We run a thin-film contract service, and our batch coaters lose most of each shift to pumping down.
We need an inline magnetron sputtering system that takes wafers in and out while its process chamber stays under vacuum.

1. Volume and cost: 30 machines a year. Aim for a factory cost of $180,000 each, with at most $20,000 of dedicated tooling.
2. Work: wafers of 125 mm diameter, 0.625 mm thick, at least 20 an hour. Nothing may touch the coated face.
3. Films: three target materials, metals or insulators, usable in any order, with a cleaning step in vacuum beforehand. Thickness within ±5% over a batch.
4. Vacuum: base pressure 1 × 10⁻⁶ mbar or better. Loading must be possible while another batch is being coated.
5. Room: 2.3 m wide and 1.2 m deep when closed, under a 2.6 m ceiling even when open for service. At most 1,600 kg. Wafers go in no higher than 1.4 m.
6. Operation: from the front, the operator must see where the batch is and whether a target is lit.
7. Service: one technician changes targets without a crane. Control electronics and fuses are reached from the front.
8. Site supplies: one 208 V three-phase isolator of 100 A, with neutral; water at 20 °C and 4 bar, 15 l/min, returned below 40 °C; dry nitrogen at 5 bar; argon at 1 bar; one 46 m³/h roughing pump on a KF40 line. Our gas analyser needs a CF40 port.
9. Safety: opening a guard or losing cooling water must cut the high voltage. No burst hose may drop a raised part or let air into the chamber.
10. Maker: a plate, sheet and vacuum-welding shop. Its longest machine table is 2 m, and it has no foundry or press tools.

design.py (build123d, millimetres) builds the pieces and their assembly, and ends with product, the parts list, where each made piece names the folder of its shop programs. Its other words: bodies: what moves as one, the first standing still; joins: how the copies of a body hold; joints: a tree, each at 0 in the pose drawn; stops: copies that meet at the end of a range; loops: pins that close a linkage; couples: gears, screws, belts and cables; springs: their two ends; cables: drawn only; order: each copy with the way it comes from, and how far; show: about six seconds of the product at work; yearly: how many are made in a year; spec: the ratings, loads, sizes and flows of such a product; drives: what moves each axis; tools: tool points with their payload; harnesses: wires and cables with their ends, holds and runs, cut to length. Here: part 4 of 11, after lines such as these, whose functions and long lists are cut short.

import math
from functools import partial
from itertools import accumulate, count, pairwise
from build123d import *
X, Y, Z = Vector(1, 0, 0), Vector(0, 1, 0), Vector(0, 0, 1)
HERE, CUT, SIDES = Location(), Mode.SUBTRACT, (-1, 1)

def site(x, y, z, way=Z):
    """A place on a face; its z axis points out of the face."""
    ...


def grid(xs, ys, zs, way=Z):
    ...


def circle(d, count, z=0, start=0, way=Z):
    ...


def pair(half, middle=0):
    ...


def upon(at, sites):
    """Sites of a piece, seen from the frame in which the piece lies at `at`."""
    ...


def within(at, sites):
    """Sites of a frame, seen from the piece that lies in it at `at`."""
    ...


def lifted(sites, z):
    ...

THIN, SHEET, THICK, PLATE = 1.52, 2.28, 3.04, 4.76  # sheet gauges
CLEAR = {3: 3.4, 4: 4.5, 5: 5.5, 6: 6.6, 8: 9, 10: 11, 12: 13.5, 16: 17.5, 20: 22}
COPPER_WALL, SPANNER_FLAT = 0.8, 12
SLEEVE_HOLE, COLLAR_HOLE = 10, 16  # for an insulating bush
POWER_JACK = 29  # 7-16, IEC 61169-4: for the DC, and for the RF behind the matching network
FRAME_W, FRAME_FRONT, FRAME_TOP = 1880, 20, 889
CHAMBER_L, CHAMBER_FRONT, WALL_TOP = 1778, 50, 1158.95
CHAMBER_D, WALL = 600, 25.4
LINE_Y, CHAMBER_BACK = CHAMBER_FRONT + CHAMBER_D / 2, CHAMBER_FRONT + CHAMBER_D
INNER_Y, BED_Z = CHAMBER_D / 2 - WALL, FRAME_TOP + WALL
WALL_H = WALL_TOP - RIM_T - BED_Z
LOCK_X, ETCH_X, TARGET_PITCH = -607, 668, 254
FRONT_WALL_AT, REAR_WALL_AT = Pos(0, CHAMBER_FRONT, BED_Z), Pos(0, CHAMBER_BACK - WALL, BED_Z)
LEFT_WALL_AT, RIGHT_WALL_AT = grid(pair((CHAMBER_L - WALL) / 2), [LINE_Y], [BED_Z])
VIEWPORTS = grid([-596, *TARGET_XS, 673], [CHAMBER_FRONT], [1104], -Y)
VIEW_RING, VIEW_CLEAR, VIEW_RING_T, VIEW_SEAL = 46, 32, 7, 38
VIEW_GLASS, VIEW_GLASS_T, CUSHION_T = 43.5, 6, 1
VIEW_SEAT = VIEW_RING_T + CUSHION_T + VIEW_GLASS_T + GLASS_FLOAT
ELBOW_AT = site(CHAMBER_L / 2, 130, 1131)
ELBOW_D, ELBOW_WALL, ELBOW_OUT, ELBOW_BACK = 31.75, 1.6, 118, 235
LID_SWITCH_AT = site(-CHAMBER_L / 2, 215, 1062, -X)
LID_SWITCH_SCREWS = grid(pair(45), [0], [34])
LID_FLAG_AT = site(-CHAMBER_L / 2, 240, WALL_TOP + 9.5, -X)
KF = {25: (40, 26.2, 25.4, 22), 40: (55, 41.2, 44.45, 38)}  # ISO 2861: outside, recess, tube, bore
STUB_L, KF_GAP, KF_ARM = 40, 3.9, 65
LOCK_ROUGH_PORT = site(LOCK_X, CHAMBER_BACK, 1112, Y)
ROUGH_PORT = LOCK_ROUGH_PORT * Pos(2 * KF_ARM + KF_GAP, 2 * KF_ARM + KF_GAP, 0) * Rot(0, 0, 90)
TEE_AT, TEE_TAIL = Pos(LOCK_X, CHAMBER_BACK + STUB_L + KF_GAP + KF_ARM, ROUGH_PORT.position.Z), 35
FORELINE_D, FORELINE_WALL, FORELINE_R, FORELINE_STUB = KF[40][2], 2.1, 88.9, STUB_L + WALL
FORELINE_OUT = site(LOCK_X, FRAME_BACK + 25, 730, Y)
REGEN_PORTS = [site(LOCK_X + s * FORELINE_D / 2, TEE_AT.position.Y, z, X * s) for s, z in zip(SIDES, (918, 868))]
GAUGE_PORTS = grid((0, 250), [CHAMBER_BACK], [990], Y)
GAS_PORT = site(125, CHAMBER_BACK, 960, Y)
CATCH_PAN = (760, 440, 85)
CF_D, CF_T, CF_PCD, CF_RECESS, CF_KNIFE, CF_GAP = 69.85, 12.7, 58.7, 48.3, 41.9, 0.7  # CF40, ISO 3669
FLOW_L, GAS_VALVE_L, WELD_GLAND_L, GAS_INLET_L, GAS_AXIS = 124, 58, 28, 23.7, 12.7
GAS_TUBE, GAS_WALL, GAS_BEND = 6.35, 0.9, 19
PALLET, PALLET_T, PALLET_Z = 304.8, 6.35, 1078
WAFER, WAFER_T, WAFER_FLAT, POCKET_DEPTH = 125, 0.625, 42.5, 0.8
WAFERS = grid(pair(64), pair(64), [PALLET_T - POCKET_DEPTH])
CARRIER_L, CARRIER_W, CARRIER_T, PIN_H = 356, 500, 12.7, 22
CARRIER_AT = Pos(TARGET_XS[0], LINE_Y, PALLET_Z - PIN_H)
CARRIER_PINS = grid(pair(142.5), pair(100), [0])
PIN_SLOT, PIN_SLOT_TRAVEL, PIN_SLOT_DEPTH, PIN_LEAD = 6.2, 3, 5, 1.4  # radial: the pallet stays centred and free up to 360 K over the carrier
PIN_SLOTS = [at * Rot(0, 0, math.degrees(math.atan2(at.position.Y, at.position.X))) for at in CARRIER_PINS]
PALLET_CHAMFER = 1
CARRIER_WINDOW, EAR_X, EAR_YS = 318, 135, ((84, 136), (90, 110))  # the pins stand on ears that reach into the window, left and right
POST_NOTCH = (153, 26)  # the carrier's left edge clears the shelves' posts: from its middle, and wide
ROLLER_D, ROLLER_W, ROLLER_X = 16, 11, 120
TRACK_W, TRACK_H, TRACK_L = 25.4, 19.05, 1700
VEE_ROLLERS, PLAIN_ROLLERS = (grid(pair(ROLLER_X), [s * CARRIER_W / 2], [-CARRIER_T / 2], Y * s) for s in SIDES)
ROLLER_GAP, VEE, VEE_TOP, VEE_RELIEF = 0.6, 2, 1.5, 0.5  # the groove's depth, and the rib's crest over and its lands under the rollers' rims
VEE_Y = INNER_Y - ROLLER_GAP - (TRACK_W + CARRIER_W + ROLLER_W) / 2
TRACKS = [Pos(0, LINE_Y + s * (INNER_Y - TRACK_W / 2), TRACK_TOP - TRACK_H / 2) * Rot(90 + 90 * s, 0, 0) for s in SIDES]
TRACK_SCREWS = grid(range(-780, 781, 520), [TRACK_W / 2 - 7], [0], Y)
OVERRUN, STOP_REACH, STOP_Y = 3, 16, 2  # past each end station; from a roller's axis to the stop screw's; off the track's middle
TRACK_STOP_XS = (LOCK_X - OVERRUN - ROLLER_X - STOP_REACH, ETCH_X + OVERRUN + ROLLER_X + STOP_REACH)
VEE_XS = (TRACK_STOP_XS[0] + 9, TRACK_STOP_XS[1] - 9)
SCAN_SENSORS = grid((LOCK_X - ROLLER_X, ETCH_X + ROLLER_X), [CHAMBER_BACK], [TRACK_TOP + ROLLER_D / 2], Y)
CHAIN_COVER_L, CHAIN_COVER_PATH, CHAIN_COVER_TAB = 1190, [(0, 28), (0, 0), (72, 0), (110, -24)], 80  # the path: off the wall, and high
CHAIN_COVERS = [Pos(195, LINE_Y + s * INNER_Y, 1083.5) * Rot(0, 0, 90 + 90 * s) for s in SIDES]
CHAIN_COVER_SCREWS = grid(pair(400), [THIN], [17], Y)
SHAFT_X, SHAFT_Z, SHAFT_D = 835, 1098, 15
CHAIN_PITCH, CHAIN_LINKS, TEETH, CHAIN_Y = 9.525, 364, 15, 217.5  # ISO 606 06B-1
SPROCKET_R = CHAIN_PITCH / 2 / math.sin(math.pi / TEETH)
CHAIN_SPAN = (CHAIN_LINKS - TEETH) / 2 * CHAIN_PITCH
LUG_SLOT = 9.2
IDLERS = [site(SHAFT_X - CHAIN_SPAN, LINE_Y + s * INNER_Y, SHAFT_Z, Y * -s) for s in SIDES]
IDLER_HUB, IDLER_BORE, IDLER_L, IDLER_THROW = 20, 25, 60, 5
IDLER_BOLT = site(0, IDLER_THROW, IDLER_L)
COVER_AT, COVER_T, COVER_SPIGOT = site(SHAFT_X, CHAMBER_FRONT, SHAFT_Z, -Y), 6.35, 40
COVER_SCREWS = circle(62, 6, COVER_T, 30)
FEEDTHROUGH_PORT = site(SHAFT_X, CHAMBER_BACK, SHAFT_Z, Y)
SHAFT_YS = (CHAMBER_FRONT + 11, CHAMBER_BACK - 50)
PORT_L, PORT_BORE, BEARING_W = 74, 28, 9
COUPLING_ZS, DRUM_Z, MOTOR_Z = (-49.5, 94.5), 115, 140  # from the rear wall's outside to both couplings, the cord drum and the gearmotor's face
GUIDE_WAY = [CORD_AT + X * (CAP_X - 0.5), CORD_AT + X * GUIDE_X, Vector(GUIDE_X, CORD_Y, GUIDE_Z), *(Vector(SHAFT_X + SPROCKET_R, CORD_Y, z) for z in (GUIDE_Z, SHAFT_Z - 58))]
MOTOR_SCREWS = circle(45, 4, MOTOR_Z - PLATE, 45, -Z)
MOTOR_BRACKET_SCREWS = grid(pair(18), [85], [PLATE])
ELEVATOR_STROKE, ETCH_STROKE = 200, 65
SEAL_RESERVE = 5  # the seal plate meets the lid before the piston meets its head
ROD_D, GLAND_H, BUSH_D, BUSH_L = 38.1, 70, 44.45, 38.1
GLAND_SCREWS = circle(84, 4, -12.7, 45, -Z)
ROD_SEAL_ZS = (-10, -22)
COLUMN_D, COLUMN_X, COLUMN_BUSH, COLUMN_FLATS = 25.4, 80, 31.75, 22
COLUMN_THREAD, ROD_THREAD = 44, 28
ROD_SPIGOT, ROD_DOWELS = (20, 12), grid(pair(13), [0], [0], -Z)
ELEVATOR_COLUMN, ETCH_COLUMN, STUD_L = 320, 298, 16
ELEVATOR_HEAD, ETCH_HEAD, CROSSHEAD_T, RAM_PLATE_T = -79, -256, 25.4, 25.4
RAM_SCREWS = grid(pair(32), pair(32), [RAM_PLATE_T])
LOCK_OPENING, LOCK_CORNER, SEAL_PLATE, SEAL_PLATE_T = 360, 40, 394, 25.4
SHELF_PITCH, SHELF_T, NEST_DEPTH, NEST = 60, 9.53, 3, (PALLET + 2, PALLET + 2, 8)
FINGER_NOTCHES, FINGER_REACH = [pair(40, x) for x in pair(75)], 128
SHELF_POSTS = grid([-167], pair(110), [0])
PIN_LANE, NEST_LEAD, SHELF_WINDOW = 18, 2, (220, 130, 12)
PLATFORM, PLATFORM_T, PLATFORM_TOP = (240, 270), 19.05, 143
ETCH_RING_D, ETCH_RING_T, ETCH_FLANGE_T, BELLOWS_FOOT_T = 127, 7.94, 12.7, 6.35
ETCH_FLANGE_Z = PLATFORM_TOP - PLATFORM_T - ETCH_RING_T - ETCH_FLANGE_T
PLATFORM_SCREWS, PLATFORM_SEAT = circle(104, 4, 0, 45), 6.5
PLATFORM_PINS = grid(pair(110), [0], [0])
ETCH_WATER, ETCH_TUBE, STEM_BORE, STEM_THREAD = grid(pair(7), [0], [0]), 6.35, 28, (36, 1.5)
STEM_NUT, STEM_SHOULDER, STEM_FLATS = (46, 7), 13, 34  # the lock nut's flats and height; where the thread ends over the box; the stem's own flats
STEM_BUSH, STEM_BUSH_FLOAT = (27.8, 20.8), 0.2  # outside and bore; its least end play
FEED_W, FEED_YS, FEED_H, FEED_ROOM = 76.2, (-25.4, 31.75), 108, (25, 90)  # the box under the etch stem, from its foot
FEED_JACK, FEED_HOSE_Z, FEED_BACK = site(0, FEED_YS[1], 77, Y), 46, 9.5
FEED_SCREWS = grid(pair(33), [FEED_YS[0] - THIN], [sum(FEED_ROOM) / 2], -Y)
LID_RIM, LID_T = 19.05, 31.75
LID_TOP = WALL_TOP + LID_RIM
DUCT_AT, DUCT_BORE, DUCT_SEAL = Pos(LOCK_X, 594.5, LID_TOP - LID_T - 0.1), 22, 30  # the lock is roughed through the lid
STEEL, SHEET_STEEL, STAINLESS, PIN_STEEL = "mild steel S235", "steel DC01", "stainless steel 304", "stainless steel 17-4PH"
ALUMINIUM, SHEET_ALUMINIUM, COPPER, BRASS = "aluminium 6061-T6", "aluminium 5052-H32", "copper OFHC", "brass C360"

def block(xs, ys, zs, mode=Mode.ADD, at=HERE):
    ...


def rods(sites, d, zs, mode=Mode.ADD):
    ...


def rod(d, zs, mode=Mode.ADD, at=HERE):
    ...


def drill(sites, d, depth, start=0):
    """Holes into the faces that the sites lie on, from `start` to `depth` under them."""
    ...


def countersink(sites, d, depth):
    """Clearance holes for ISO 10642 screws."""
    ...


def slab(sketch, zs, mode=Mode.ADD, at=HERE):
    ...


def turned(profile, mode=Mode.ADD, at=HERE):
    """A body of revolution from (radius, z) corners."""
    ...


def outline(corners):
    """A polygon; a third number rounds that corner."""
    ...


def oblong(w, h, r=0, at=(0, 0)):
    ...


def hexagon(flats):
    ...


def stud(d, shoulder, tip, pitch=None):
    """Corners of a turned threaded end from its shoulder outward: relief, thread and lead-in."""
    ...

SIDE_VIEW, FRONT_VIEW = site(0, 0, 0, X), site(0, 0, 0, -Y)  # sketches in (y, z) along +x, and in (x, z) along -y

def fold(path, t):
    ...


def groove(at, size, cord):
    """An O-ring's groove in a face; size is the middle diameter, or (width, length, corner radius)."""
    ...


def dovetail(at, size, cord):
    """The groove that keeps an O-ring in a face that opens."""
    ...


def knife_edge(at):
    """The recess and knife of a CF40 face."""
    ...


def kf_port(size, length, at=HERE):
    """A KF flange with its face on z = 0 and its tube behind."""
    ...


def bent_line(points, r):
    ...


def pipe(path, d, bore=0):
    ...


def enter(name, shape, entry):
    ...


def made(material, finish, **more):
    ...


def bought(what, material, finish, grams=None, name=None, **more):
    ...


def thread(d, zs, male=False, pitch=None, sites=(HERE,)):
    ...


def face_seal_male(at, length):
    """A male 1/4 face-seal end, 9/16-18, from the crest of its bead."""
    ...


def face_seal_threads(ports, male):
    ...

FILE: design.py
@made(STAINLESS, "stainless", threads=thread(VIEW_RING, (0, -VIEW_RING_T), pitch=1.5, sites=within(FRONT_WALL_AT, VIEWPORTS)))
def make_front_wall():
    ports = within(FRONT_WALL_AT, VIEWPORTS)
    with BuildPart() as wall:
        block(pair(CHAMBER_L / 2), (0, WALL), (0, WALL_H))
        drill(ports, VIEW_RING, VIEW_RING_T + 2)
        drill(ports, VIEW_GLASS + 1, VIEW_SEAT)
        drill(ports, VIEW_CLEAR, WALL)
        for at in lifted(ports, -VIEW_SEAT):
            groove(at, VIEW_SEAL, 2.62)
        drill(within(FRONT_WALL_AT, [COVER_AT]), COVER_SPIGOT, WALL)
        drill(within(FRONT_WALL_AT, upon(COVER_AT, COVER_SCREWS)), 4, COVER_T + 13)
        drill(within(FRONT_WALL_AT, upon(TRACKS[0], TRACK_SCREWS)), 6, 34)
        drill(within(FRONT_WALL_AT, upon(CHAIN_COVERS[0], CHAIN_COVER_SCREWS)), 6, 18)
        drill(within(FRONT_WALL_AT, [IDLERS[0] * IDLER_BOLT]), 10, IDLER_L + 18)
    return wall.part


@made(STAINLESS, "stainless", threads=thread(12, (0, -WALL), pitch=1, sites=within(REAR_WALL_AT, SCAN_SENSORS)))
def make_rear_wall():
    shaft, gas = within(REAR_WALL_AT, [FEEDTHROUGH_PORT, GAS_PORT])
    with BuildPart() as wall:
        block(pair(CHAMBER_L / 2), (0, WALL), (0, WALL_H))
        drill([shaft], 72, CF_T)  # clear of the port's flange: its spigot centres it and is welded inside
        drill(upon(shaft, MOTOR_BRACKET_SCREWS), 10, PLATE + 15)
        drill([shaft] + within(REAR_WALL_AT, [ROUGH_PORT, LOCK_ROUGH_PORT]), KF[40][2], WALL)
        drill(within(REAR_WALL_AT, GAUGE_PORTS), KF[25][2], WALL)
        drill([gas], GAS_TUBE, WALL)
        drill(within(REAR_WALL_AT, SCAN_SENSORS), 12, WALL)
        drill(within(REAR_WALL_AT, upon(TRACKS[1], TRACK_SCREWS)), 6, 34)
        drill(within(REAR_WALL_AT, upon(CHAIN_COVERS[1], CHAIN_COVER_SCREWS)), 6, 18)
        drill(within(REAR_WALL_AT, [IDLERS[1] * IDLER_BOLT]), 10, IDLER_L + 18)
    return wall.part


@made(STAINLESS, "stainless")
def make_lock_duct():
    """It joins the hole in the lid, inside the dome, to the lock's roughing port; the joint parts as the lid rises. Its face and groove are cut with the rim's, after welding."""
    port = DUCT_AT.inverse() * LOCK_ROUGH_PORT * Pos(0, 0, -WALL)
    with BuildPart() as duct:
        block(pair(30), (-19.5, port.position.Y), (port.position.Z - 27, 0))
        drill([HERE], DUCT_BORE, -port.position.Z)
        drill([port], 25, port.position.Y + DUCT_BORE / 2 + 1)
        groove(HERE, DUCT_SEAL, 3.53)
    return duct.part


@made(STAINLESS, "stainless")
def make_catch_pan():
    """It takes what is sputtered past the pallet, and shades the pump's port."""
    long, wide, high = CATCH_PAN
    with BuildPart() as tray:
        slab(fold([(wide / 2, 0), (wide / 2, high), (-wide / 2, high), (-wide / 2, 0)], THIN), pair(long / 2), at=SIDE_VIEW)
        for k in (-1, 0, 1):
            slab(oblong(200, 46, 12, (k * 240, 40)), pair(wide / 2), CUT, FRONT_VIEW)  # the gas passes here
    return tray.part


@bought("inductive sensor M12 x 1, vacuum-tight, with O-ring, 24 V, NPN open collector, normally closed", STAINLESS, "stainless", 45, threads=thread(12, (0, -WALL), True, 1))
def make_scan_sensor():
    """It sees a roller of the carrier at an end station, 2 mm off."""
    reach = CHAMBER_D / 2 - CARRIER_W / 2 - ROLLER_W - 2.6
    with BuildPart() as sensor:
        rod(10.5, (-reach, 30))
        rod(12, (-WALL, 0))
        slab(hexagon(17), (0, 8))
    return sensor.part


@made(STAINLESS, "stainless")
def make_left_wall():
    with BuildPart() as wall:
        block(pair(WALL / 2), pair(INNER_Y), (0, WALL_H))
        drill([site(WALL / 2, 0, WALL_H / 2, X)], 10, 16)  # for a lifting eye
        drill(within(LEFT_WALL_AT, upon(LID_SWITCH_AT, LID_SWITCH_SCREWS)), 4, 34 + 14)
    return wall.part


@made(STAINLESS, "stainless")
def make_right_wall():
    with BuildPart() as wall:
        block(pair(WALL / 2), pair(INNER_Y), (0, WALL_H))
        drill(within(RIGHT_WALL_AT, [ELBOW_AT * SIDE_VIEW]), ELBOW_D, WALL)
    return wall.part


@made("borosilicate glass 3.3", "clear")
def make_viewport_glass():
    with BuildPart() as glass:
        rod(VIEW_GLASS, (-VIEW_GLASS_T, 0))
    return glass.part


def cushion(outer, inner):
    """It lies between a window and its ring."""
    rod(outer, (-CUSHION_T, 0))
    rod(inner, (-CUSHION_T, 0), CUT)


@made("PTFE", "white plastic")
def make_viewport_cushion():
    with BuildPart() as washer:
        cushion(VIEW_GLASS, VIEW_CLEAR + 2)
    return washer.part


@made(STAINLESS, "stainless", threads=thread(VIEW_RING, (0, -VIEW_RING_T), True, 1.5))
def make_viewport_ring():
    with BuildPart() as ring:
        turned([(VIEW_CLEAR / 2, -VIEW_RING_T), (VIEW_RING / 2, -VIEW_RING_T), (VIEW_RING / 2, -1), (VIEW_RING / 2 - 1, 0), (VIEW_CLEAR / 2 + 1, 0), (VIEW_CLEAR / 2, -1)])
        drill(circle(39, 2), 2.5, 3)  # for a pin spanner
    return ring.part


@made(STAINLESS, "stainless")
def make_shaft_cover():
    """It holds the front bearing of the drive shaft."""
    spigot = COVER_SPIGOT / 2 - 0.02
    with BuildPart() as cover:
        turned([(0, COVER_T), (37, COVER_T), (38, COVER_T - 1), (38, 0), (spigot, 0), (spigot, -21), (spigot - 1, -22), (15.99, -22), (15.99, -12), (13.5, -12), (13.5, -9), (0, -9)])
        groove(site(0, 0, 0, -Z), 49, 2.62)
        countersink(COVER_SCREWS, 4, COVER_T)
    return cover.part


def mitred_tube(length):
    """Down from the middle of its mitre."""
    r = ELBOW_D / 2
    turned([(r - ELBOW_WALL, -length), (r, -length), (r, ELBOW_D), (r - ELBOW_WALL, ELBOW_D)])
    split(bisect_by=Plane((0, 0, 0), z_dir=X + Z), keep=Keep.BOTTOM)


@made(STAINLESS, "chrome")
def make_analyser_stub():
    with BuildPart() as stub:
        mitred_tube(ELBOW_OUT + WALL)
    return stub.part


@made(STAINLESS, "chrome")
def make_analyser_tube():
    with BuildPart() as tube:
        mitred_tube(ELBOW_BACK - 5)
    return tube.part


def cf_flange(hole):
    rod(CF_D, (-CF_T, 0))
    knife_edge(HERE)
    drill(circle(CF_PCD, 6), hole, CF_T)


@made(STAINLESS, "stainless")
def make_analyser_flange():
    """CF40, tapped."""
    with BuildPart() as flange:
        cf_flange(6)
        drill([HERE], ELBOW_D, CF_T)
    return flange.part


@made(STAINLESS, "stainless")
def make_drive_port():
    """CF40, tapped, let into the rear wall and welded inside; its nose holds the drive shaft's rear bearing, in line with the feedthrough."""
    with BuildPart() as flange:
        cf_flange(6)
        rod(KF[40][2] - 0.05, (-PORT_L, -CF_T))
        drill([HERE], PORT_BORE, PORT_L)
        drill([site(0, 0, -PORT_L, -Z)], 31.98, BEARING_W)
        rod(22, (0, KF[40][2]), CUT, site(0, 0, COUPLING_ZS[0], -Y))  # for the key to the coupling's screws
    return flange.part


@bought("blank flange CF40", STAINLESS, "stainless")
def make_analyser_blank():
    with BuildPart() as blank:
        cf_flange(6.8)
    return blank.part


@bought("copper gasket CF40", COPPER, "copper")
def make_copper_gasket():
    tip, bite = CF_KNIFE / 2, CF_GAP / 2 + 0.65
    with BuildPart() as gasket:
        turned([(tip - 2.5, -bite), (CF_RECESS / 2 - 0.075, -bite), (CF_RECESS / 2 - 0.075, bite), (tip - 2.5, bite)])
    return gasket.part


def make_stub(size, length):
    with BuildPart() as stub:
        kf_port(size, length)
    return stub.part


def make_centering_ring(size):
    """The metal ring with its O-ring on, as squeezed."""
    lip = KF[size][1] / 2 - 0.1
    with BuildPart() as ring:
        turned([(lip - 0.5, -4), (lip, -4), (lip, -KF_GAP / 2), (lip + 6, -KF_GAP / 2, 1.6), (lip + 6, KF_GAP / 2, 1.6), (lip, KF_GAP / 2), (lip, 4), (lip - 0.5, 4)])
    return ring.part


def make_clamp_half(size, wing):
    rim, bore = KF[size][0] / 2, KF[size][2] / 2 + 1.5
    inner, outer = (KF_GAP / 2 + 3.01 + (rim - r) * math.tan(math.radians(15)) for r in (bore, rim + 1))
    with BuildPart() as half:
        turned([(bore, -8), (rim + 7.5, -8, 2), (rim + 7.5, 8, 2), (bore, 8), (bore, inner), (rim + 1, outer), (rim + 1, -outer), (bore, -inner)])
        block(pair(50), (-50, 0), pair(8), CUT)
        block((rim + 4, rim + 21), (0, 9), pair(7))
        block((-rim - 16, -rim - 4), (0, 6), pair(7))
        if wing:
            rod(11, (9, 17), at=site(rim + 14, 0, 0, Y))
            block(pair(1.5, rim + 14), (14, 24), pair(13))
    return half.part


def kf_stub(size, length):
    return enter(f"Stub KF{size}x{length:.0f}", partial(make_stub, size, length), {"bought": f"weld stub KF{size}, {length:.0f} long", "material": STAINLESS, "finish": "stainless"})


@bought("face seal 1/4 male weld connector", "stainless steel 316", "stainless", threads=face_seal_threads([Pos(0, 0, GAS_INLET_L)], True))
def make_gas_inlet():
    with BuildPart() as inlet:
        turned([(2.3, -WALL), (3.175, -WALL), (3.175, 0), (2.3, 0)])
        slab(hexagon(15.88), (0, 8))
        face_seal_male(Pos(0, 0, GAS_INLET_L), GAS_INLET_L)
    return inlet.part


ANGLE_VALVE_OUT, ANGLE_VALVE_PILOT = site(0, KF_ARM, KF_ARM, Y), site(0, 42, 125, Y)


@bought("bellows-sealed roughing valve KF40, right angle, air to open", STAINLESS, "stainless", 1300)
def make_roughing_valve():
    with BuildPart() as valve:
        rod(64, (30, 95))
        block(pair(32), pair(32), (95, 103))
        turned([(0, 103), (31, 103), (31, 190, 3), (5, 190), (5, 196), (0, 196)])
        rod(11, (-14, 0), at=ANGLE_VALVE_PILOT)
        for at in (site(0, 0, 0, -Z), ANGLE_VALVE_OUT):
            kf_port(40, 45, at)
            drill([at], KF[40][3], 50)
        rod(56, (36, 90), CUT)
    return valve.part


TEE_PORTS = [site(0, 0, KF_ARM), site(KF_ARM, 0, 0, X)]
FORELINE_WAY = [TEE_AT.position - Z * TEE_TAIL, Vector(LOCK_X, TEE_AT.position.Y, FORELINE_OUT.position.Z), FORELINE_OUT.position - Y * FORELINE_STUB]
REGEN_TUBE, REGEN_TAIL_L = 12.7, 26


@bought("tee KF40 with one weld end", STAINLESS, "stainless")
def make_foreline_tee():
    with BuildPart() as tee:
        kf_port(40, KF_ARM + TEE_TAIL, TEE_PORTS[0])
        kf_port(40, KF_ARM - 24, TEE_PORTS[1])
        rod(FORELINE_D - 2, (0, 24), at=SIDE_VIEW)
        rod(FORELINE_D - 2 * FORELINE_WALL, (-TEE_TAIL, KF_ARM - 8), CUT)
        drill(TEE_PORTS[1:], KF[40][3], KF_ARM)
    return tee.part


@made(STAINLESS, "stainless")
def make_foreline():
    """From both roughing valves to the site's pump."""
    with BuildPart() as line:
        pipe(bent_line(FORELINE_WAY, FORELINE_R), FORELINE_D, FORELINE_D - 2 * FORELINE_WALL)
        drill(REGEN_PORTS, REGEN_TUBE, 8)
    return line.part


@made(STAINLESS, "stainless")
def make_foreline_nipple():
    """A cryopump is roughed through it after regeneration."""
    r, tip = REGEN_TUBE / 2 - 0.05, REGEN_TAIL_L
    with BuildPart() as nipple:
        turned([(3.8, -3), (r, -3), (r, 0), (7.5, 0), (7.5, 5), (r, 5), (r, tip - 2), (r - 0.5, tip), (3.8, tip)])
    return nipple.part


def gauge_head(zs):
    kf_port(25, zs[0], site(0, 0, 0, -Z))
    block(pair(15), pair(6), (zs[1], zs[1] + 6))  # D-sub socket


@bought("vacuum gauge KF25, hot ion and Pirani", "stainless steel and electronics", "grey paint", 295)
def make_ion_gauge():
    with BuildPart() as gauge:
        slab(oblong(60, 60, 6), (45, 149))
        gauge_head((45, 149))
    return gauge.part


@bought("capacitance gauge KF25, 0.1 mbar", "stainless steel and electronics", "black paint", 370)
def make_process_gauge():
    with BuildPart() as gauge:
        rod(66, (40, 125))
        gauge_head((40, 125))
    return gauge.part


@bought("inductive safety switch, lid shut, 24 V, three-wire PNP, normally open, 0.4 A", "plastic", "#cfc8a8 plastic", 180)
def make_lid_switch():
    with BuildPart() as switch:
        slab(oblong(120, 38, 3), (0, 34))
        drill(LID_SWITCH_SCREWS, CLEAR[4], 34)
    return switch.part


@made(STAINLESS, "stainless")
def make_lid_flag():
    """It hangs from the lid's edge to 2 over the switch."""
    reach = (LID_FLAG_AT.position - LID_SWITCH_AT.position).Z - 21
    with BuildPart() as flag:
        slab(fold([(-8, 0), (10, 0), (26, 3), (reach, 3), (reach, 24)], SHEET), pair(13), at=SIDE_VIEW)
    return flag.part


@bought("card pocket 100 x 72, self-adhesive", "PS", "black plastic")
def make_card_pocket():
    with BuildPart() as pocket:
        block(pair(50), (0, 72), (0, 20))
        block(pair(48), (2, 72), (2, 18), CUT)
    return pocket.part


def make_card():
    with BuildPart() as card:
        block(pair(34), (2, 144), (2, 8))
    return card.part


CARDS = {"Status cards": "#ee9a6a", "Loading cards": "#c8303c"}
for card_name, colour in CARDS.items():
    bought("pack of status cards 68 x 142", "PVC", f"{colour} plastic", name=card_name, prop=True)(make_card)


# ---------------------------------------------------------------- transport
VEE_SECTION = [(VEE_Y + s * (VEE - rise), TRACK_H / 2 + rise) for s in SIDES for rise in (VEE_TOP, -VEE_RELIEF)[::s]]


@made(STAINLESS, "stainless")
def make_carrier_track():
    """The front one has its rib up and alone guides the carrier; the rear one lies flat side up, so that the walls' spacing and the carrier's growth don't matter."""
    with BuildPart() as track:
        block(pair(TRACK_L / 2), pair(TRACK_W / 2), (-TRACK_H / 2, TRACK_H / 2 - VEE_RELIEF))
        slab(outline(VEE_SECTION), VEE_XS, at=SIDE_VIEW)
        drill(TRACK_SCREWS, CLEAR[6], TRACK_W)
        drill(TRACK_SCREWS, 11, 0, -7)
        rods(grid(TRACK_STOP_XS, [STOP_Y], [0]), 10, pair(TRACK_H), CUT)
    return track.part


def eared(size, gap, r):
    """A square less the carrier's four ears and a gap round them."""
    side, tip = size / 2, EAR_X - gap
    left, right = ([(s * side, low - gap), (s * tip, low - gap), (s * tip, high + gap), (s * side, high + gap), (s * side, side)] for s, (low, high) in zip(SIDES, EAR_YS))
    half = left + right[::-1]
    return outline([(x, y, r) for x, y in half] + [(x, -y, r) for x, y in half[::-1]])


@made(STAINLESS, "stainless")
def make_carrier():
    reach, wide = POST_NOTCH
    with BuildPart() as carrier:
        slab(oblong(CARRIER_L, CARRIER_W, 6), (-CARRIER_T, 0))
        slab(eared(CARRIER_WINDOW, 0, 6), (-CARRIER_T, 0), CUT)  # the etch platform and its guard rise through here
        for at in SHELF_POSTS:
            slab(oblong(60, wide, 6, (-reach - 30, at.position.Y)), (-CARRIER_T, 0), CUT)
        drill(CARRIER_PINS, 6, CARRIER_T)
        drill(VEE_ROLLERS + PLAIN_ROLLERS, 6, 16)
    return carrier.part


@made(STAINLESS, "stainless")
def make_carrier_pin():
    with BuildPart() as pin:
        turned([(0, -10), (2.6, -10), (3.01, -9), (3.01, 0), (6, 0), (6, PIN_H), (2.9, PIN_H), (2.9, PIN_H + 2.5), (1, PIN_H + 4.5), (0, PIN_H + 4.5)])
    return pin.part


def stud_roller(*tread):
    r, end = ROLLER_D / 2, ROLLER_GAP + ROLLER_W
    turned([(0, -12), (3, -12), (3, 0), (5.5, 0), (5.5, ROLLER_GAP), (r, ROLLER_GAP, 0.5), *tread, (r, end, 0.5), (0, end)])
    slab(hexagon(3), (ROLLER_W - 3, end), CUT)


@bought("stud track roller 16 x 11, M6, stainless, dry-lubricated", "stainless steel 440C", "stainless", threads=thread(6, (0, -12), True))
def make_track_roller():
    with BuildPart() as roller:
        stud_roller()
    return roller.part


@bought("stud track roller 16 x 11 with a 90 degree groove, M6, stainless, dry-lubricated", "stainless steel 440C", "stainless", threads=thread(6, (0, -12), True))
def make_vee_roller():
    r, middle = ROLLER_D / 2, ROLLER_GAP + ROLLER_W / 2
    with BuildPart() as roller:
        stud_roller((r, middle - VEE), (r - VEE, middle), (r, middle + VEE))
    return roller.part


CHAIN_H, CHAIN_W, CHAIN_IN, CHAIN_ROLLER = 8.2, 11, 5.72, 6.35


@made(STAINLESS, "stainless")
def make_chain_lug():
    """The two long pins of the chain's connecting link go through its holes; they are not drawn."""
    run = SHAFT_Z - SPROCKET_R - CARRIER_AT.position.Z
    with BuildPart() as lug:
        block(pair(12), pair(9.5), (0, run + 5))
        block(pair(12), pair(CHAIN_W / 2 + 0.1), (run + 5 - LUG_SLOT, run + 5), CUT)
        rods(grid(pair(CHAIN_PITCH / 2), [0], [run], Y), 3.3, pair(10), CUT)
    return lug.part


@bought(f"roller chain 06B-1, stainless, dry, {CHAIN_LINKS} pitches, connecting link with extended pins", STAINLESS, "steel")
def make_chain():
    """About the driving sprocket; the side plates are drawn as bands."""
    rollers = []
    for k in range(CHAIN_LINKS // 2):
        s = k - TEETH // 4
        at = Rot(0, 0, s * 360 / TEETH) * Pos(SPROCKET_R, 0, 0) if s < TEETH / 4 else Pos((TEETH / 4 - s) * CHAIN_PITCH, SPROCKET_R, 0)
        rollers += [at, Pos(-CHAIN_SPAN, 0, 0) * Rot(0, 0, 180) * at]
    with BuildPart() as chain:
        with BuildSketch(Plane.XY.offset(CHAIN_IN / 2), Plane.XY.offset(-CHAIN_W / 2)):
            with Locations((-CHAIN_SPAN / 2, 0)):
                SlotCenterToCenter(CHAIN_SPAN, 2 * SPROCKET_R + CHAIN_H)
                SlotCenterToCenter(CHAIN_SPAN, 2 * SPROCKET_R - CHAIN_H, mode=CUT)
        extrude(amount=(CHAIN_W - CHAIN_IN) / 2)
        rods(rollers, CHAIN_ROLLER, pair(CHAIN_IN / 2))
    return chain.part


@made(STAINLESS, "stainless")
def make_chain_cover():
    """A roof from the wall over the track and the chain's lower run; its eave ends 3.5 over the carrier, so that no target sees either."""
    with BuildPart() as cover:
        slab(fold([(3 * THIN, 0), *CHAIN_COVER_PATH[2:]], THIN), pair(CHAIN_COVER_L / 2), at=SIDE_VIEW)
        for at in CHAIN_COVER_SCREWS:
            slab(fold(CHAIN_COVER_PATH, THIN), pair(CHAIN_COVER_TAB / 2, at.position.X), at=SIDE_VIEW)
        drill(CHAIN_COVER_SCREWS, CLEAR[6], THIN)
    return cover.part


def sprocket(bore):
    turned([(bore / 2, -2.65), (21, -2.65), (24.85, -1.4), (24.85, 1.4), (21, 2.65), (17, 2.65), (17, IDLER_HUB), (bore / 2, IDLER_HUB)])
    for at in circle(2 * SPROCKET_R, TEETH):
        slab(outline([(-6.1, 0, 3.3), (4, -6.5), (4, 6.5)]), pair(2.65), CUT, at)


SPROCKET_SCREWS = [site(SHAFT_D / 2 - 1 + 8, 0, 12, X)]


@bought("sprocket 06B-1, 15 teeth, stainless, bore 15, set screw", STAINLESS, "stainless", threads=thread(6, (2.5, -7), sites=SPROCKET_SCREWS))
def make_drive_sprocket():
    with BuildPart() as wheel:
        sprocket(SHAFT_D + 0.02)
        drill(SPROCKET_SCREWS, 6, 10, -4)
    return wheel.part


@bought(f"idler sprocket 06B-1, 15 teeth, stainless, dry bush {IDLER_BORE}", STAINLESS, "stainless")
def make_idler_sprocket():
    with BuildPart() as wheel:
        sprocket(IDLER_BORE)
    return wheel.part

@made(STAINLESS, "stainless")
def make_idler_eccentric():
    """The idler's axle: turned about its bolt, it takes up the chain by 10, more than the 9.5 for a pair of links taken out."""
    shoulder, r = INNER_Y - CHAIN_Y - IDLER_HUB - 0.1, IDLER_BORE / 2 - 0.03
    with BuildPart() as axle:
        turned([(0, 0), (15.5, 0), (15.5, shoulder), (r, shoulder), (r, IDLER_L), (0, IDLER_L)])
        drill([IDLER_BOLT], 10.5, IDLER_L)
        for s in SIDES:
            block((13.5 * s, 16 * s), pair(16), (0, SPANNER_FLAT), CUT)
    return axle.part


@bought("hex flange bolt M10 x 75, A2, vented, DIN 6921", STAINLESS, "stainless", threads=thread(10, (-49, -75), True))
def make_idler_bolt():
    with BuildPart() as bolt:
        turned([(0, -75), (5, -75), (5, 0), (11.15, 0), (11.15, 1.5), (7, 3.2), (0, 3.2)])
        slab(hexagon(15), (0, 9.2))
        rod(2.5, (-75, 9.2), CUT)
    return bolt.part


COUPLING_SCREWS, DRUM_SCREW, SHAFT_END = grid([5 + 8], [0], pair(7), X), site(5 + 8, 0, 13, X), 14


@made(STAINLESS, "stainless")
def make_drive_shaft():
    """Along z from the middle of the chamber, with a bearing at each end and a flat under each set screw."""
    front, back = (y - LINE_Y for y in SHAFT_YS)
    r, seat, step = SHAFT_D / 2 - 0.01, SHAFT_D / 2 + 0.005, back - SHAFT_END  # k5 in the bearings
    with BuildPart() as shaft:
        turned([
            (0, front), (r - 0.5, front), (seat, front + 0.5), (seat, front + 10), (r, front + 10), (r, step - 11), (seat, step - 11), (seat, step - 0.5), (r - 0.5, step),
            (5.99, step), (5.99, back - 0.5), (5.5, back), (0, back),
        ])
        for z in pair(CHAIN_Y - 12):
            block((SHAFT_D / 2 - 1, SHAFT_D), pair(SHAFT_D), pair(5, z), CUT)
        block((5, SHAFT_D), pair(SHAFT_D), (back - 12, back), CUT)
    return shaft.part


@bought("Oldham coupling 26 x 26, bores 12, stainless hubs and dry bronze disc, 10 N m, takes 1 mm and 1.5 degrees", STAINLESS, "stainless", threads=thread(6, (0, -7), sites=COUPLING_SCREWS))
def make_shaft_coupling():
    """One on each side of the feedthrough, which so carries torque only; hubs and disc are drawn as one."""
    with BuildPart() as coupling:
        turned([(6, -13), (13, -13), (13, -2.5), (12.5, -2.5), (12.5, 2.5), (13, 2.5), (13, 13), (6, 13)])
        drill(COUPLING_SCREWS, 6, 10, -2)
    return coupling.part


@bought("BEARING 6002", "stainless steel 440C", "stainless")
def make_bearing_inner_ring():
    with BuildPart() as ring:
        turned([(7.5, 0), (10.2, 0), (10.2, 9), (7.5, 9)])
    return ring.part


@bought("BEARING 6002", "stainless steel 440C", "stainless")
def make_bearing_outer_ring():
    with BuildPart() as ring:
        turned([(10.25, 0), (16, 0), (16, 9), (10.25, 9)])
    return ring.part


FEEDTHROUGH = "ferrofluid shaft seal on CF40, shaft 12 with flats"


@bought(FEEDTHROUGH, STAINLESS, "stainless", 1000)
def make_feedthrough_housing():
    with BuildPart() as housing:
        cf_flange(6.8)
        rod(44, (-80, -CF_T))
        rod(12.06, (-80, 0), CUT)
    return housing.part


@bought(FEEDTHROUGH, "stainless steel 420", "stainless")
def make_feedthrough_shaft():
    with BuildPart() as shaft:
        rod(11.98, (-93, 50))
        for zs in ((-93, -81), (38, 50)):
            block((5, 6), pair(6), zs, CUT)
    return shaft.part


@made(ALUMINIUM, "aluminium")
def make_cord_drum():
    """On the motor's shaft, it winds the pointer's cord at the chain's speed."""
    with BuildPart() as drum:
        turned([(6, -7), (25, -7), (25, -5), (SPROCKET_R - 0.5, -5), (SPROCKET_R - 0.5, 5), (25, 5), (25, 7), (14, 7), (14, 19), (6, 19)])
        drill([DRUM_SCREW], 6, 10, -2)
        drill([site(SPROCKET_R, 0, -2, X)], 3, 12)  # the cord's ferrule is driven in here
    return drum.part


@made(STEEL, "zinc steel")
def make_motor_bracket():
    with BuildPart() as bracket:
        slab(fold([(-30, MOTOR_Z), (50, MOTOR_Z), (50, PLATE), (100, PLATE)][::-1], PLATE), pair(30), at=SIDE_VIEW)
        drill([Pos(0, 0, MOTOR_Z)], 26, PLATE)
        drill(MOTOR_SCREWS, CLEAR[5], PLATE)
        drill(MOTOR_BRACKET_SCREWS, CLEAR[10], PLATE)
        rods(within(FEEDTHROUGH_PORT, [Pos(GUIDE_WAY[-1])]), 5, (0, 20), CUT)  # for the pointer's cord
    return bracket.part


SCAN_MOTOR = "planetary gear motor 56 mm, 24 V, 30 rpm, 10 N m, encoder"


@bought(SCAN_MOTOR, "steel", "black paint", 1750, threads=thread(5, (-PLATE, -PLATE - 13), sites=lifted(MOTOR_SCREWS, MOTOR_Z)))
def make_scan_motor_case():
    with BuildPart() as case:
        turned([(6.03, 20), (6.03, -2), (12.9, -2), (12.9, 0), (28, 0), (28, 62), (26, 62), (26, 150), (20, 150), (20, 172, 3), (0, 172), (0, 20)])
        drill(lifted(MOTOR_SCREWS, MOTOR_Z), 5, PLATE + 13)
    return case.part


@bought(SCAN_MOTOR, "steel", "steel")
def make_scan_motor_shaft():
    with BuildPart() as shaft:
        rod(11.98, (-45, 20))
        block((5, 6), pair(6), (-45, -5), CUT)
    return shaft.part


@made(ALUMINIUM, "aluminium")
def make_pallet():
    with BuildPart() as pallet:
        slab(oblong(PALLET, PALLET, 8), (0, PALLET_T))
        chamfer(pallet.faces().sort_by(Axis.Z)[0].edges(), PALLET_CHAMFER)  # it rides over the gaps in a shelf
        with BuildSketch(), Locations(*PIN_SLOTS):
            SlotCenterToCenter(PIN_SLOT_TRAVEL, PIN_SLOT)
        extrude(amount=PIN_SLOT_DEPTH, mode=CUT)
        chamfer(pallet.faces().sort_by(Axis.Z)[0].inner_wires().edges(), PIN_LEAD)  # it finds a pin that stands up to 3.5 off
        rods(WAFERS, WAFER + 0.6, (0, POCKET_DEPTH), CUT)  # wafer pocket 125
        rods(PLATFORM_PINS, 7.5, (0, 3.5), CUT)
    return pallet.part


@bought("wafer 125", "silicon", "#4a5060 plastic", prop=True)
def make_wafer():
    with BuildPart() as wafer:
        rod(WAFER, (0, WAFER_T))
        block(pair(WAFER), (-WAFER, -math.sqrt(WAFER**2 - WAFER_FLAT**2) / 2), (0, WAFER_T), CUT)
    return wafer.part


# ---------------------------------------------------------------- lifts
@made(STAINLESS, "stainless")
def make_lift_gland():
    bore = ROD_D / 2 + 0.2
    with BuildPart() as gland:
        turned([(bore, 0), (50, 0), (50, -12.7), (31, -12.7), (31, -GLAND_H), (BUSH_D / 2, -GLAND_H), (BUSH_D / 2, BUSH_L - GLAND_H), (bore, BUSH_L - GLAND_H)])
        rods(grid([0], [0], ROD_SEAL_ZS), ROD_D + 5.8, pair(2.4), CUT)
        groove(HERE, 54, 3.53)
        drill(GLAND_SCREWS, CLEAR[8], 12.7)
    return gland.part


@bought("bronze bush 38.1 x 44.45 x 38.1", "bronze CuSn12", "bronze")
def make_rod_bush():
    with BuildPart() as bush:
        rod(BUSH_D + 0.04, (0, BUSH_L))
        rod(ROD_D, (0, BUSH_L), CUT)
    return bush.part


@bought("bronze bush 25.4 x 31.75 x 25.4", "bronze CuSn12", "bronze")
def make_column_bush():
    with BuildPart() as bush:
        rod(COLUMN_BUSH + 0.04, (-CROSSHEAD_T, 0))
        rod(COLUMN_D, (-CROSSHEAD_T, 0), CUT)
    return bush.part


def column(length):
    r = COLUMN_D / 2 - 0.04
    turned([(0, COLUMN_THREAD - length), (6, COLUMN_THREAD - length), (6, -length), (r - 1, -length), (r, 1 - length), (r, 0), *stud(16, 0, STUD_L, 1.5), (0, STUD_L)])
    for s in SIDES:
        block((s * COLUMN_FLATS / 2, s * r), pair(r), (-30, -15), CUT)  # spanner flats


@made("steel C45", "chrome", threads=thread(16, (3, STUD_L), True, 1.5))
def make_elevator_column():
    with BuildPart() as piece:
        column(ELEVATOR_COLUMN)
    return piece.part


@made("steel C45", "chrome", threads=thread(16, (3, STUD_L), True, 1.5))
def make_etch_column():
    with BuildPart() as piece:
        column(ETCH_COLUMN)
    return piece.part


@made(ALUMINIUM, "aluminium")
def make_crosshead():
    with BuildPart() as head:
        slab(oblong(2 * COLUMN_X + 50, 50, 15), (-CROSSHEAD_T, 0))
        drill(grid(pair(COLUMN_X), [0], [0]), COLUMN_BUSH, CROSSHEAD_T)
        drill([HERE], CLEAR[16], CROSSHEAD_T)
        rods(ROD_DOWELS, 5.02, (0, CROSSHEAD_T), CUT)
    return head.part


@made(STEEL, "blackened steel")
def make_ram_plate():
    with BuildPart() as plate:
        slab(oblong(2 * COLUMN_X + 40, 88, 8), (0, RAM_PLATE_T))
        drill(grid(pair(COLUMN_X), [0], [RAM_PLATE_T]), CLEAR[12], RAM_PLATE_T)
        drill(RAM_SCREWS, CLEAR[10], RAM_PLATE_T)
        rod(32, (0, RAM_PLATE_T), CUT)
    return plate.part


RAM_END, RAM_PISTON, NIPPLE = 40, 30, 12
ELEVATOR_BORE, ETCH_BORE, OIL_BAR = 63, 32, {"Elevator": 90, "Etch": 70}


def tie_rods(bore):
    return circle(bore + 27, 4, 0, 45)


def ram_ports(stroke):
    return grid([0], [42], (-RAM_END / 2, -1.5 * RAM_END - RAM_PISTON - stroke), Y)


def ram_barrel(bore, stroke):
    """A tie-rod cylinder that hangs from its head."""
    foot = -2 * RAM_END - RAM_PISTON - stroke
    for zs in ((-RAM_END, 0), (foot, foot + RAM_END)):
        slab(oblong(84, 84, 4), zs)
    rods(ram_ports(stroke), 19, (0, NIPPLE))  # G1/4 nipples
    rod(bore + 10, (foot, 0))
    rods(tie_rods(bore), 10, (foot, -RAM_END))
    rod(bore, (foot + RAM_END, -RAM_END), CUT)
    drill([HERE], 25.06, RAM_END)
    drill(RAM_SCREWS, 10, RAM_PLATE_T + 22)


def ram_rod(bore, length):
    """From the shoulder under its threaded end."""
    turned([(0, CROSSHEAD_T + 22), (8, CROSSHEAD_T + 22), (8, 0), (12.5, 0), (12.5, -length), (bore / 2 - 0.03, -length), (bore / 2 - 0.03, -length - RAM_PISTON), (0, -length - RAM_PISTON)])
    for s in SIDES:
        block((11 * s, 12.5 * s), pair(12.5), (-SPANNER_FLAT, 0), CUT)


ELEVATOR_RAM, ETCH_RAM = (f"hydraulic cylinder {bore}/25 x {stroke}, tie rods, 100 bar, for reed switches: barrel of non-magnetic 304, ring magnet in the piston" for bore, stroke in ((ELEVATOR_BORE, ELEVATOR_STROKE + SEAL_RESERVE), (ETCH_BORE, ETCH_STROKE)))
ELEVATOR_RAM += "; pilot check valve with a decompression stage, 25 to 1, flanged on its cap port"
ETCH_RAM += "; pilot check valve, 4 to 1, flanged on its cap port"
PORT_VALVE_H = 30
ELEVATOR_PORTS, ETCH_PORTS = ([at * Pos(0, 0, NIPPLE + valve) for at, valve in zip(ram_ports(stroke), (0, PORT_VALVE_H))] for stroke in (ELEVATOR_STROKE + SEAL_RESERVE, ETCH_STROKE))
RAM_THREADS, RAM_STUD = thread(10, (-RAM_PLATE_T, -RAM_PLATE_T - 22), sites=RAM_SCREWS), thread(16, (0, CROSSHEAD_T + 22), True)


def port_valve(stroke, outlet):
    """It shuts the oil in under the piston, so the lift stays up if a hose bursts; only pressure on the rod side opens it."""
    head, cap = ram_ports(stroke)
    block(pair(36), pair(18), (0, PORT_VALVE_H), at=cap)
    slab(hexagon(22), (0, 20), at=cap * site(36, 0, PORT_VALVE_H / 2, X))  # its cartridge
    block((-36, -20), pair(8), (0, 20), at=head)
    rod(6, (cap.position.Z, head.position.Z), at=Pos(-28, cap.position.Y + 12, 0))  # its steel pilot tube
    rod(19, (-NIPPLE, 0), at=outlet)


@bought(ELEVATOR_RAM, "steel", "black paint", threads=RAM_THREADS)
def make_elevator_cylinder():
    """Its valve keeps the lock sealed if a hose bursts."""
    with BuildPart() as barrel:
        ram_barrel(ELEVATOR_BORE, ELEVATOR_STROKE + SEAL_RESERVE)
        port_valve(ELEVATOR_STROKE + SEAL_RESERVE, ELEVATOR_PORTS[1])
    return barrel.part


@bought(ELEVATOR_RAM, "steel", "chrome", threads=RAM_STUD)
def make_elevator_piston():
    with BuildPart() as piston:
        ram_rod(ELEVATOR_BORE, ELEVATOR_COLUMN + RAM_PLATE_T + RAM_END + SEAL_RESERVE + ELEVATOR_HEAD - CROSSHEAD_T)
    return piston.part


@bought(ETCH_RAM, "steel", "black paint", threads=RAM_THREADS)
def make_etch_cylinder():
    with BuildPart() as barrel:
        ram_barrel(ETCH_BORE, ETCH_STROKE)
        port_valve(ETCH_STROKE, ETCH_PORTS[1])
    return barrel.part


@bought(ETCH_RAM, "steel", "chrome", threads=RAM_STUD)
def make_etch_piston():
    with BuildPart() as piston:
        ram_rod(ETCH_BORE, ETCH_COLUMN + RAM_PLATE_T + RAM_END + ETCH_STROKE + ETCH_HEAD - CROSSHEAD_T)
    return piston.part


SEAL_Z = LID_TOP - LID_T - FRAME_TOP
LIFT_ROD_L, STEM_L = SEAL_Z - SEAL_PLATE_T - ELEVATOR_HEAD, ETCH_FLANGE_Z - ETCH_HEAD - FEED_H
STEM_END = FEED_ROOM[1] - FEED_H
ETCH_TUBE_ZS = (ETCH_HEAD + FEED_HOSE_Z + 6 - PLATFORM_TOP + PLATFORM_T, 8)
LOCK_SEAL = (LOCK_OPENING + 18, LOCK_OPENING + 18, LOCK_CORNER + 9)


@made(STAINLESS, "stainless", threads=thread(16, (0, ROD_THREAD)))
def make_lift_rod():
    """Two dowels key its foot to the crosshead; it is welded under the seal plate in a fixture that takes their holes."""
    r, top, spigot, end = ROD_D / 2 - 0.03, LIFT_ROD_L, ROD_SPIGOT[0] / 2 - 0.03, LIFT_ROD_L + ROD_SPIGOT[1]
    with BuildPart() as piece:
        turned([(0, ROD_THREAD), (8, ROD_THREAD), (8, 0), (r - 1, 0), (r, 3), (r, top), (spigot, top), (spigot, end - 1), (spigot - 1, end), (0, end)])
        drill(ROD_DOWELS, 4.98, 11)
    return piece.part


@made(STAINLESS, "stainless")
def make_seal_plate():
    with BuildPart() as plate:
        slab(oblong(SEAL_PLATE, SEAL_PLATE, 57), (-SEAL_PLATE_T, 0))
        dovetail(HERE, LOCK_SEAL, 5.33)
        drill(SHELF_POSTS, 8, 15)
        drill([site(0, 0, -SEAL_PLATE_T, -Z)], ROD_SPIGOT[0], ROD_SPIGOT[1] + 1)
    return plate.part


@made(STAINLESS, "stainless")
def make_shelf_post():
    with BuildPart() as piece:
        rod(19.05, (0, SHELF_PITCH - SHELF_T))
        rod(CLEAR[8], (0, SHELF_PITCH), CUT)
    return piece.part


@made(STAINLESS, "stainless")
def make_elevator_shelf():
    """A deck with two lanes, open toward the carrier, for its pins. The pallet slides in on the runners beside the window and drops into the nest; the notches let the fingers under it."""
    notches = [corner for left, right in FINGER_NOTCHES for corner in ((left, 159, 3), (left, FINGER_REACH, 12), (right, FINGER_REACH, 12), (right, 159, 3))]
    inner, outer = pair(PIN_LANE / 2, CARRIER_PINS[-1].position.Y)
    half = [(-177, 159, 20), *notches, (159, 159, 8), (159, outer, 4), (-NEST[0] / 2, outer, 6), (-NEST[0] / 2, inner, 6), (159, inner, 4)]
    mouth = (NEST[0] + 2 * NEST_LEAD, NEST[1] + 2 * NEST_LEAD, NEST[2] + NEST_LEAD)
    with BuildPart() as shelf:
        slab(outline(half + [(x, -y, r) for x, y, r in half[::-1]]), (-SHELF_T, 0))
        slab(oblong(*NEST), (-NEST_DEPTH, 0), CUT)
        loft([Pos(0, 0, -NEST_LEAD) * oblong(*NEST), oblong(*mouth)], ruled=True, mode=CUT)
        slab(oblong(*SHELF_WINDOW), (-SHELF_T, 0), CUT)
        drill(SHELF_POSTS, CLEAR[8], SHELF_T)
    return shelf.part


@made(STAINLESS, "stainless", threads=thread(STEM_THREAD[0], (STEM_SHOULDER - 3, STEM_END), True, STEM_THREAD[1]))
def make_etch_stem():
    """Hollow and earthed: the two water tubes inside it carry the RF. It is held by its flats while the nut is tightened, which spares the bellows."""
    r = ROD_D / 2 - 0.03
    with BuildPart() as stem:
        turned([(STEM_BORE / 2, STEM_L + 6), (r, STEM_L + 6), (r, STEM_SHOULDER), *stud(STEM_THREAD[0], STEM_SHOULDER, STEM_END, STEM_THREAD[1]), (STEM_BORE / 2, STEM_END)])
        for s in SIDES:
            block((s * STEM_FLATS / 2, s * r), pair(r), (STEM_SHOULDER + 2, STEM_SHOULDER + 17), CUT)
    return stem.part


@bought("thin hexagon lock nut M36 x 1.5, 46 across flats, 7 high", BRASS, "nickel", threads=thread(STEM_THREAD[0], (0, STEM_NUT[1]), pitch=STEM_THREAD[1]))
def make_stem_nut():
    """It locks the feed box on the stem, once that is turned square to the tubes."""
    flats, high = STEM_NUT
    with BuildPart() as nut:
        slab(hexagon(flats), (0, high))
        rod(STEM_THREAD[0], (0, high), CUT)
    return nut.part


@made("PTFE", "white plastic")
def make_stem_bush():
    """It lines stem and flange in one length with a wall of 3.5, and stands on the saddles, 8 under the stem's end. Condensate drains through it."""
    zs = (ETCH_HEAD + FEED_JACK.position.Z + SADDLE_H / 2, PLATFORM_TOP - PLATFORM_T - STEM_BUSH_FLOAT)
    with BuildPart() as bush:
        rod(STEM_BUSH[0], zs)
        rod(STEM_BUSH[1], zs, CUT)
    return bush.part


@made(ALUMINIUM, "aluminium", threads=thread(STEM_THREAD[0], (FEED_H, FEED_ROOM[1]), pitch=STEM_THREAD[1]) + thread(16, (0, -FEED_BACK), pitch=1, sites=[FEED_JACK]))
def make_feed_box():
    """It is dowelled to the crosshead, carries the stem, and screens the place where water and RF meet the tubes."""
    (low, high), (front, back) = FEED_ROOM, FEED_YS
    with BuildPart() as box:
        block(pair(FEED_W / 2), FEED_YS, (0, FEED_H))
        slab(oblong(56, high - low, 8, (0, (low + high) / 2)), (FEED_BACK - back, -front), CUT, FRONT_VIEW)
        rod(16, (0, low), CUT)
        drill(ROD_DOWELS, 4.98, 11)
        rod(STEM_THREAD[0], (high, FEED_H), CUT)
        drill([FEED_JACK], 16, 10)
        drill([site(at.position.X, back, FEED_HOSE_Z, Y) for at in ETCH_WATER], 12.5, 10)
        drill([site(0, back, low + 3.5, Y)], 6, 10)  # a leak runs out here, under the live parts, and falls between power box and supplies
        drill(FEED_SCREWS, 4, THIN + 11)
    return box.part


@made(SHEET_ALUMINIUM, "aluminium")
def make_feed_cover():
    with BuildPart() as cover:
        slab(oblong(FEED_W, 80, 3, (0, sum(FEED_ROOM) / 2)), (-FEED_YS[0], THIN - FEED_YS[0]), at=FRONT_VIEW)
        drill(FEED_SCREWS, CLEAR[4], THIN)
    return cover.part


SADDLE_GAP, SADDLE_T, SADDLE_H = 0.5, 6.35, 10


@made(COPPER, "silver")
def make_feed_saddle():
    """Two of them, drawn together on the jack's stud, grip both tubes."""
    with BuildPart() as saddle:
        block(pair(14), (SADDLE_GAP, SADDLE_GAP + SADDLE_T), pair(SADDLE_H / 2))
        rods(ETCH_WATER, ETCH_TUBE, pair(SADDLE_H / 2), CUT)
        rod(CLEAR[4], pair(10), CUT, FRONT_VIEW)
    return saddle.part


@bought("7-16 jack, bulkhead M16 x 1, with M4 stud, 2.7 kV, 25 A at 13.56 MHz", "brass and PTFE", "nickel", name="Feed jack", threads=thread(16, (0, -9), True, 1) + thread(4, (-FEED_YS[1], -FEED_YS[1] - 13), True))
def make_feed_jack():
    collar, tip = SADDLE_GAP + SADDLE_T - FEED_YS[1], -FEED_YS[1] - 13
    with BuildPart() as jack:
        turned([(0, tip), (2, tip), (2, collar), (4, collar), (4, -16), (6, -16), (6, -9), (8, -9), (8, 0), (POWER_JACK / 2, 0), (POWER_JACK / 2, 18), (8, 18), (8, 9), (3.5, 9), (3.5, 16), (0, 16)])
        slab(hexagon(32), (0, 4))
    return jack.part


@bought("ISO4032 M4", BRASS, "brass")
def make_brass_nut():
    with BuildPart() as nut:
        slab(hexagon(7), (0, 3.2))
        rod(4, (0, 3.2), CUT)
    return nut.part


FEED_ELBOW_OUT = site(0, 20, 0, Y)


@bought("push-in union elbow for 6.35 tube", "acetal (POM)", "grey plastic")
def make_feed_elbow():
    with BuildPart() as elbow:
        block(pair(5), pair(5), pair(5))
        for at in (site(0, 0, 20), FEED_ELBOW_OUT):
            turned([(0, -15), (4.8, -15), (6.2, -12), (6.2, -2), (5, -2), (5, 0), (0, 0)], at=at)
        rod(ETCH_TUBE, (6, 20), CUT)
        rod(4.8, (-3, 6), CUT)
        drill([FEED_ELBOW_OUT], 4.4, 20)
    return elbow.part


@bought("reed switch with tie-rod clamp, 24 V", "aluminium and plastic", "black plastic", 25)
def make_height_switch():
    """It sees the magnet on the piston; x points away from the barrel."""
    with BuildPart() as switch:
        slab(outline([(-4, -8), (9, -8, 3), (9, 20, 2), (-9, 20, 2), (-9, 8), (-4, 8)]), pair(11))
        rod(10, pair(11), CUT)
        block((-9, 0), pair(5), pair(11), CUT)
        rod(6, (8, 11), at=FRONT_VIEW)  # its clamping screw
    return switch.part


@made(STAINLESS, "stainless")
def make_etch_flange():
    with BuildPart() as flange:
        turned([(ROD_D / 2, 0), (ETCH_RING_D / 2, 0), (ETCH_RING_D / 2, ETCH_FLANGE_T), (STEM_BORE / 2, ETCH_FLANGE_T), (STEM_BORE / 2, 6), (ROD_D / 2, 6)])
        groove(Pos(0, 0, ETCH_FLANGE_T), 54, 3.53)
        rods(PLATFORM_SCREWS, 6, (0, ETCH_FLANGE_T), CUT)
    return flange.part


@made("PTFE", "white plastic")
def make_etch_insulator():
    with BuildPart() as ring:
        rod(ETCH_RING_D, (0, ETCH_RING_T))
        rod(STEM_BORE, (0, ETCH_RING_T), CUT)
        groove(Pos(0, 0, ETCH_RING_T), 54, 3.53)
        rods(PLATFORM_SCREWS, SLEEVE_HOLE, (0, ETCH_RING_T), CUT)
    return ring.part


PLATFORM_COVER_T, PLATFORM_LANE = PLATE, 5
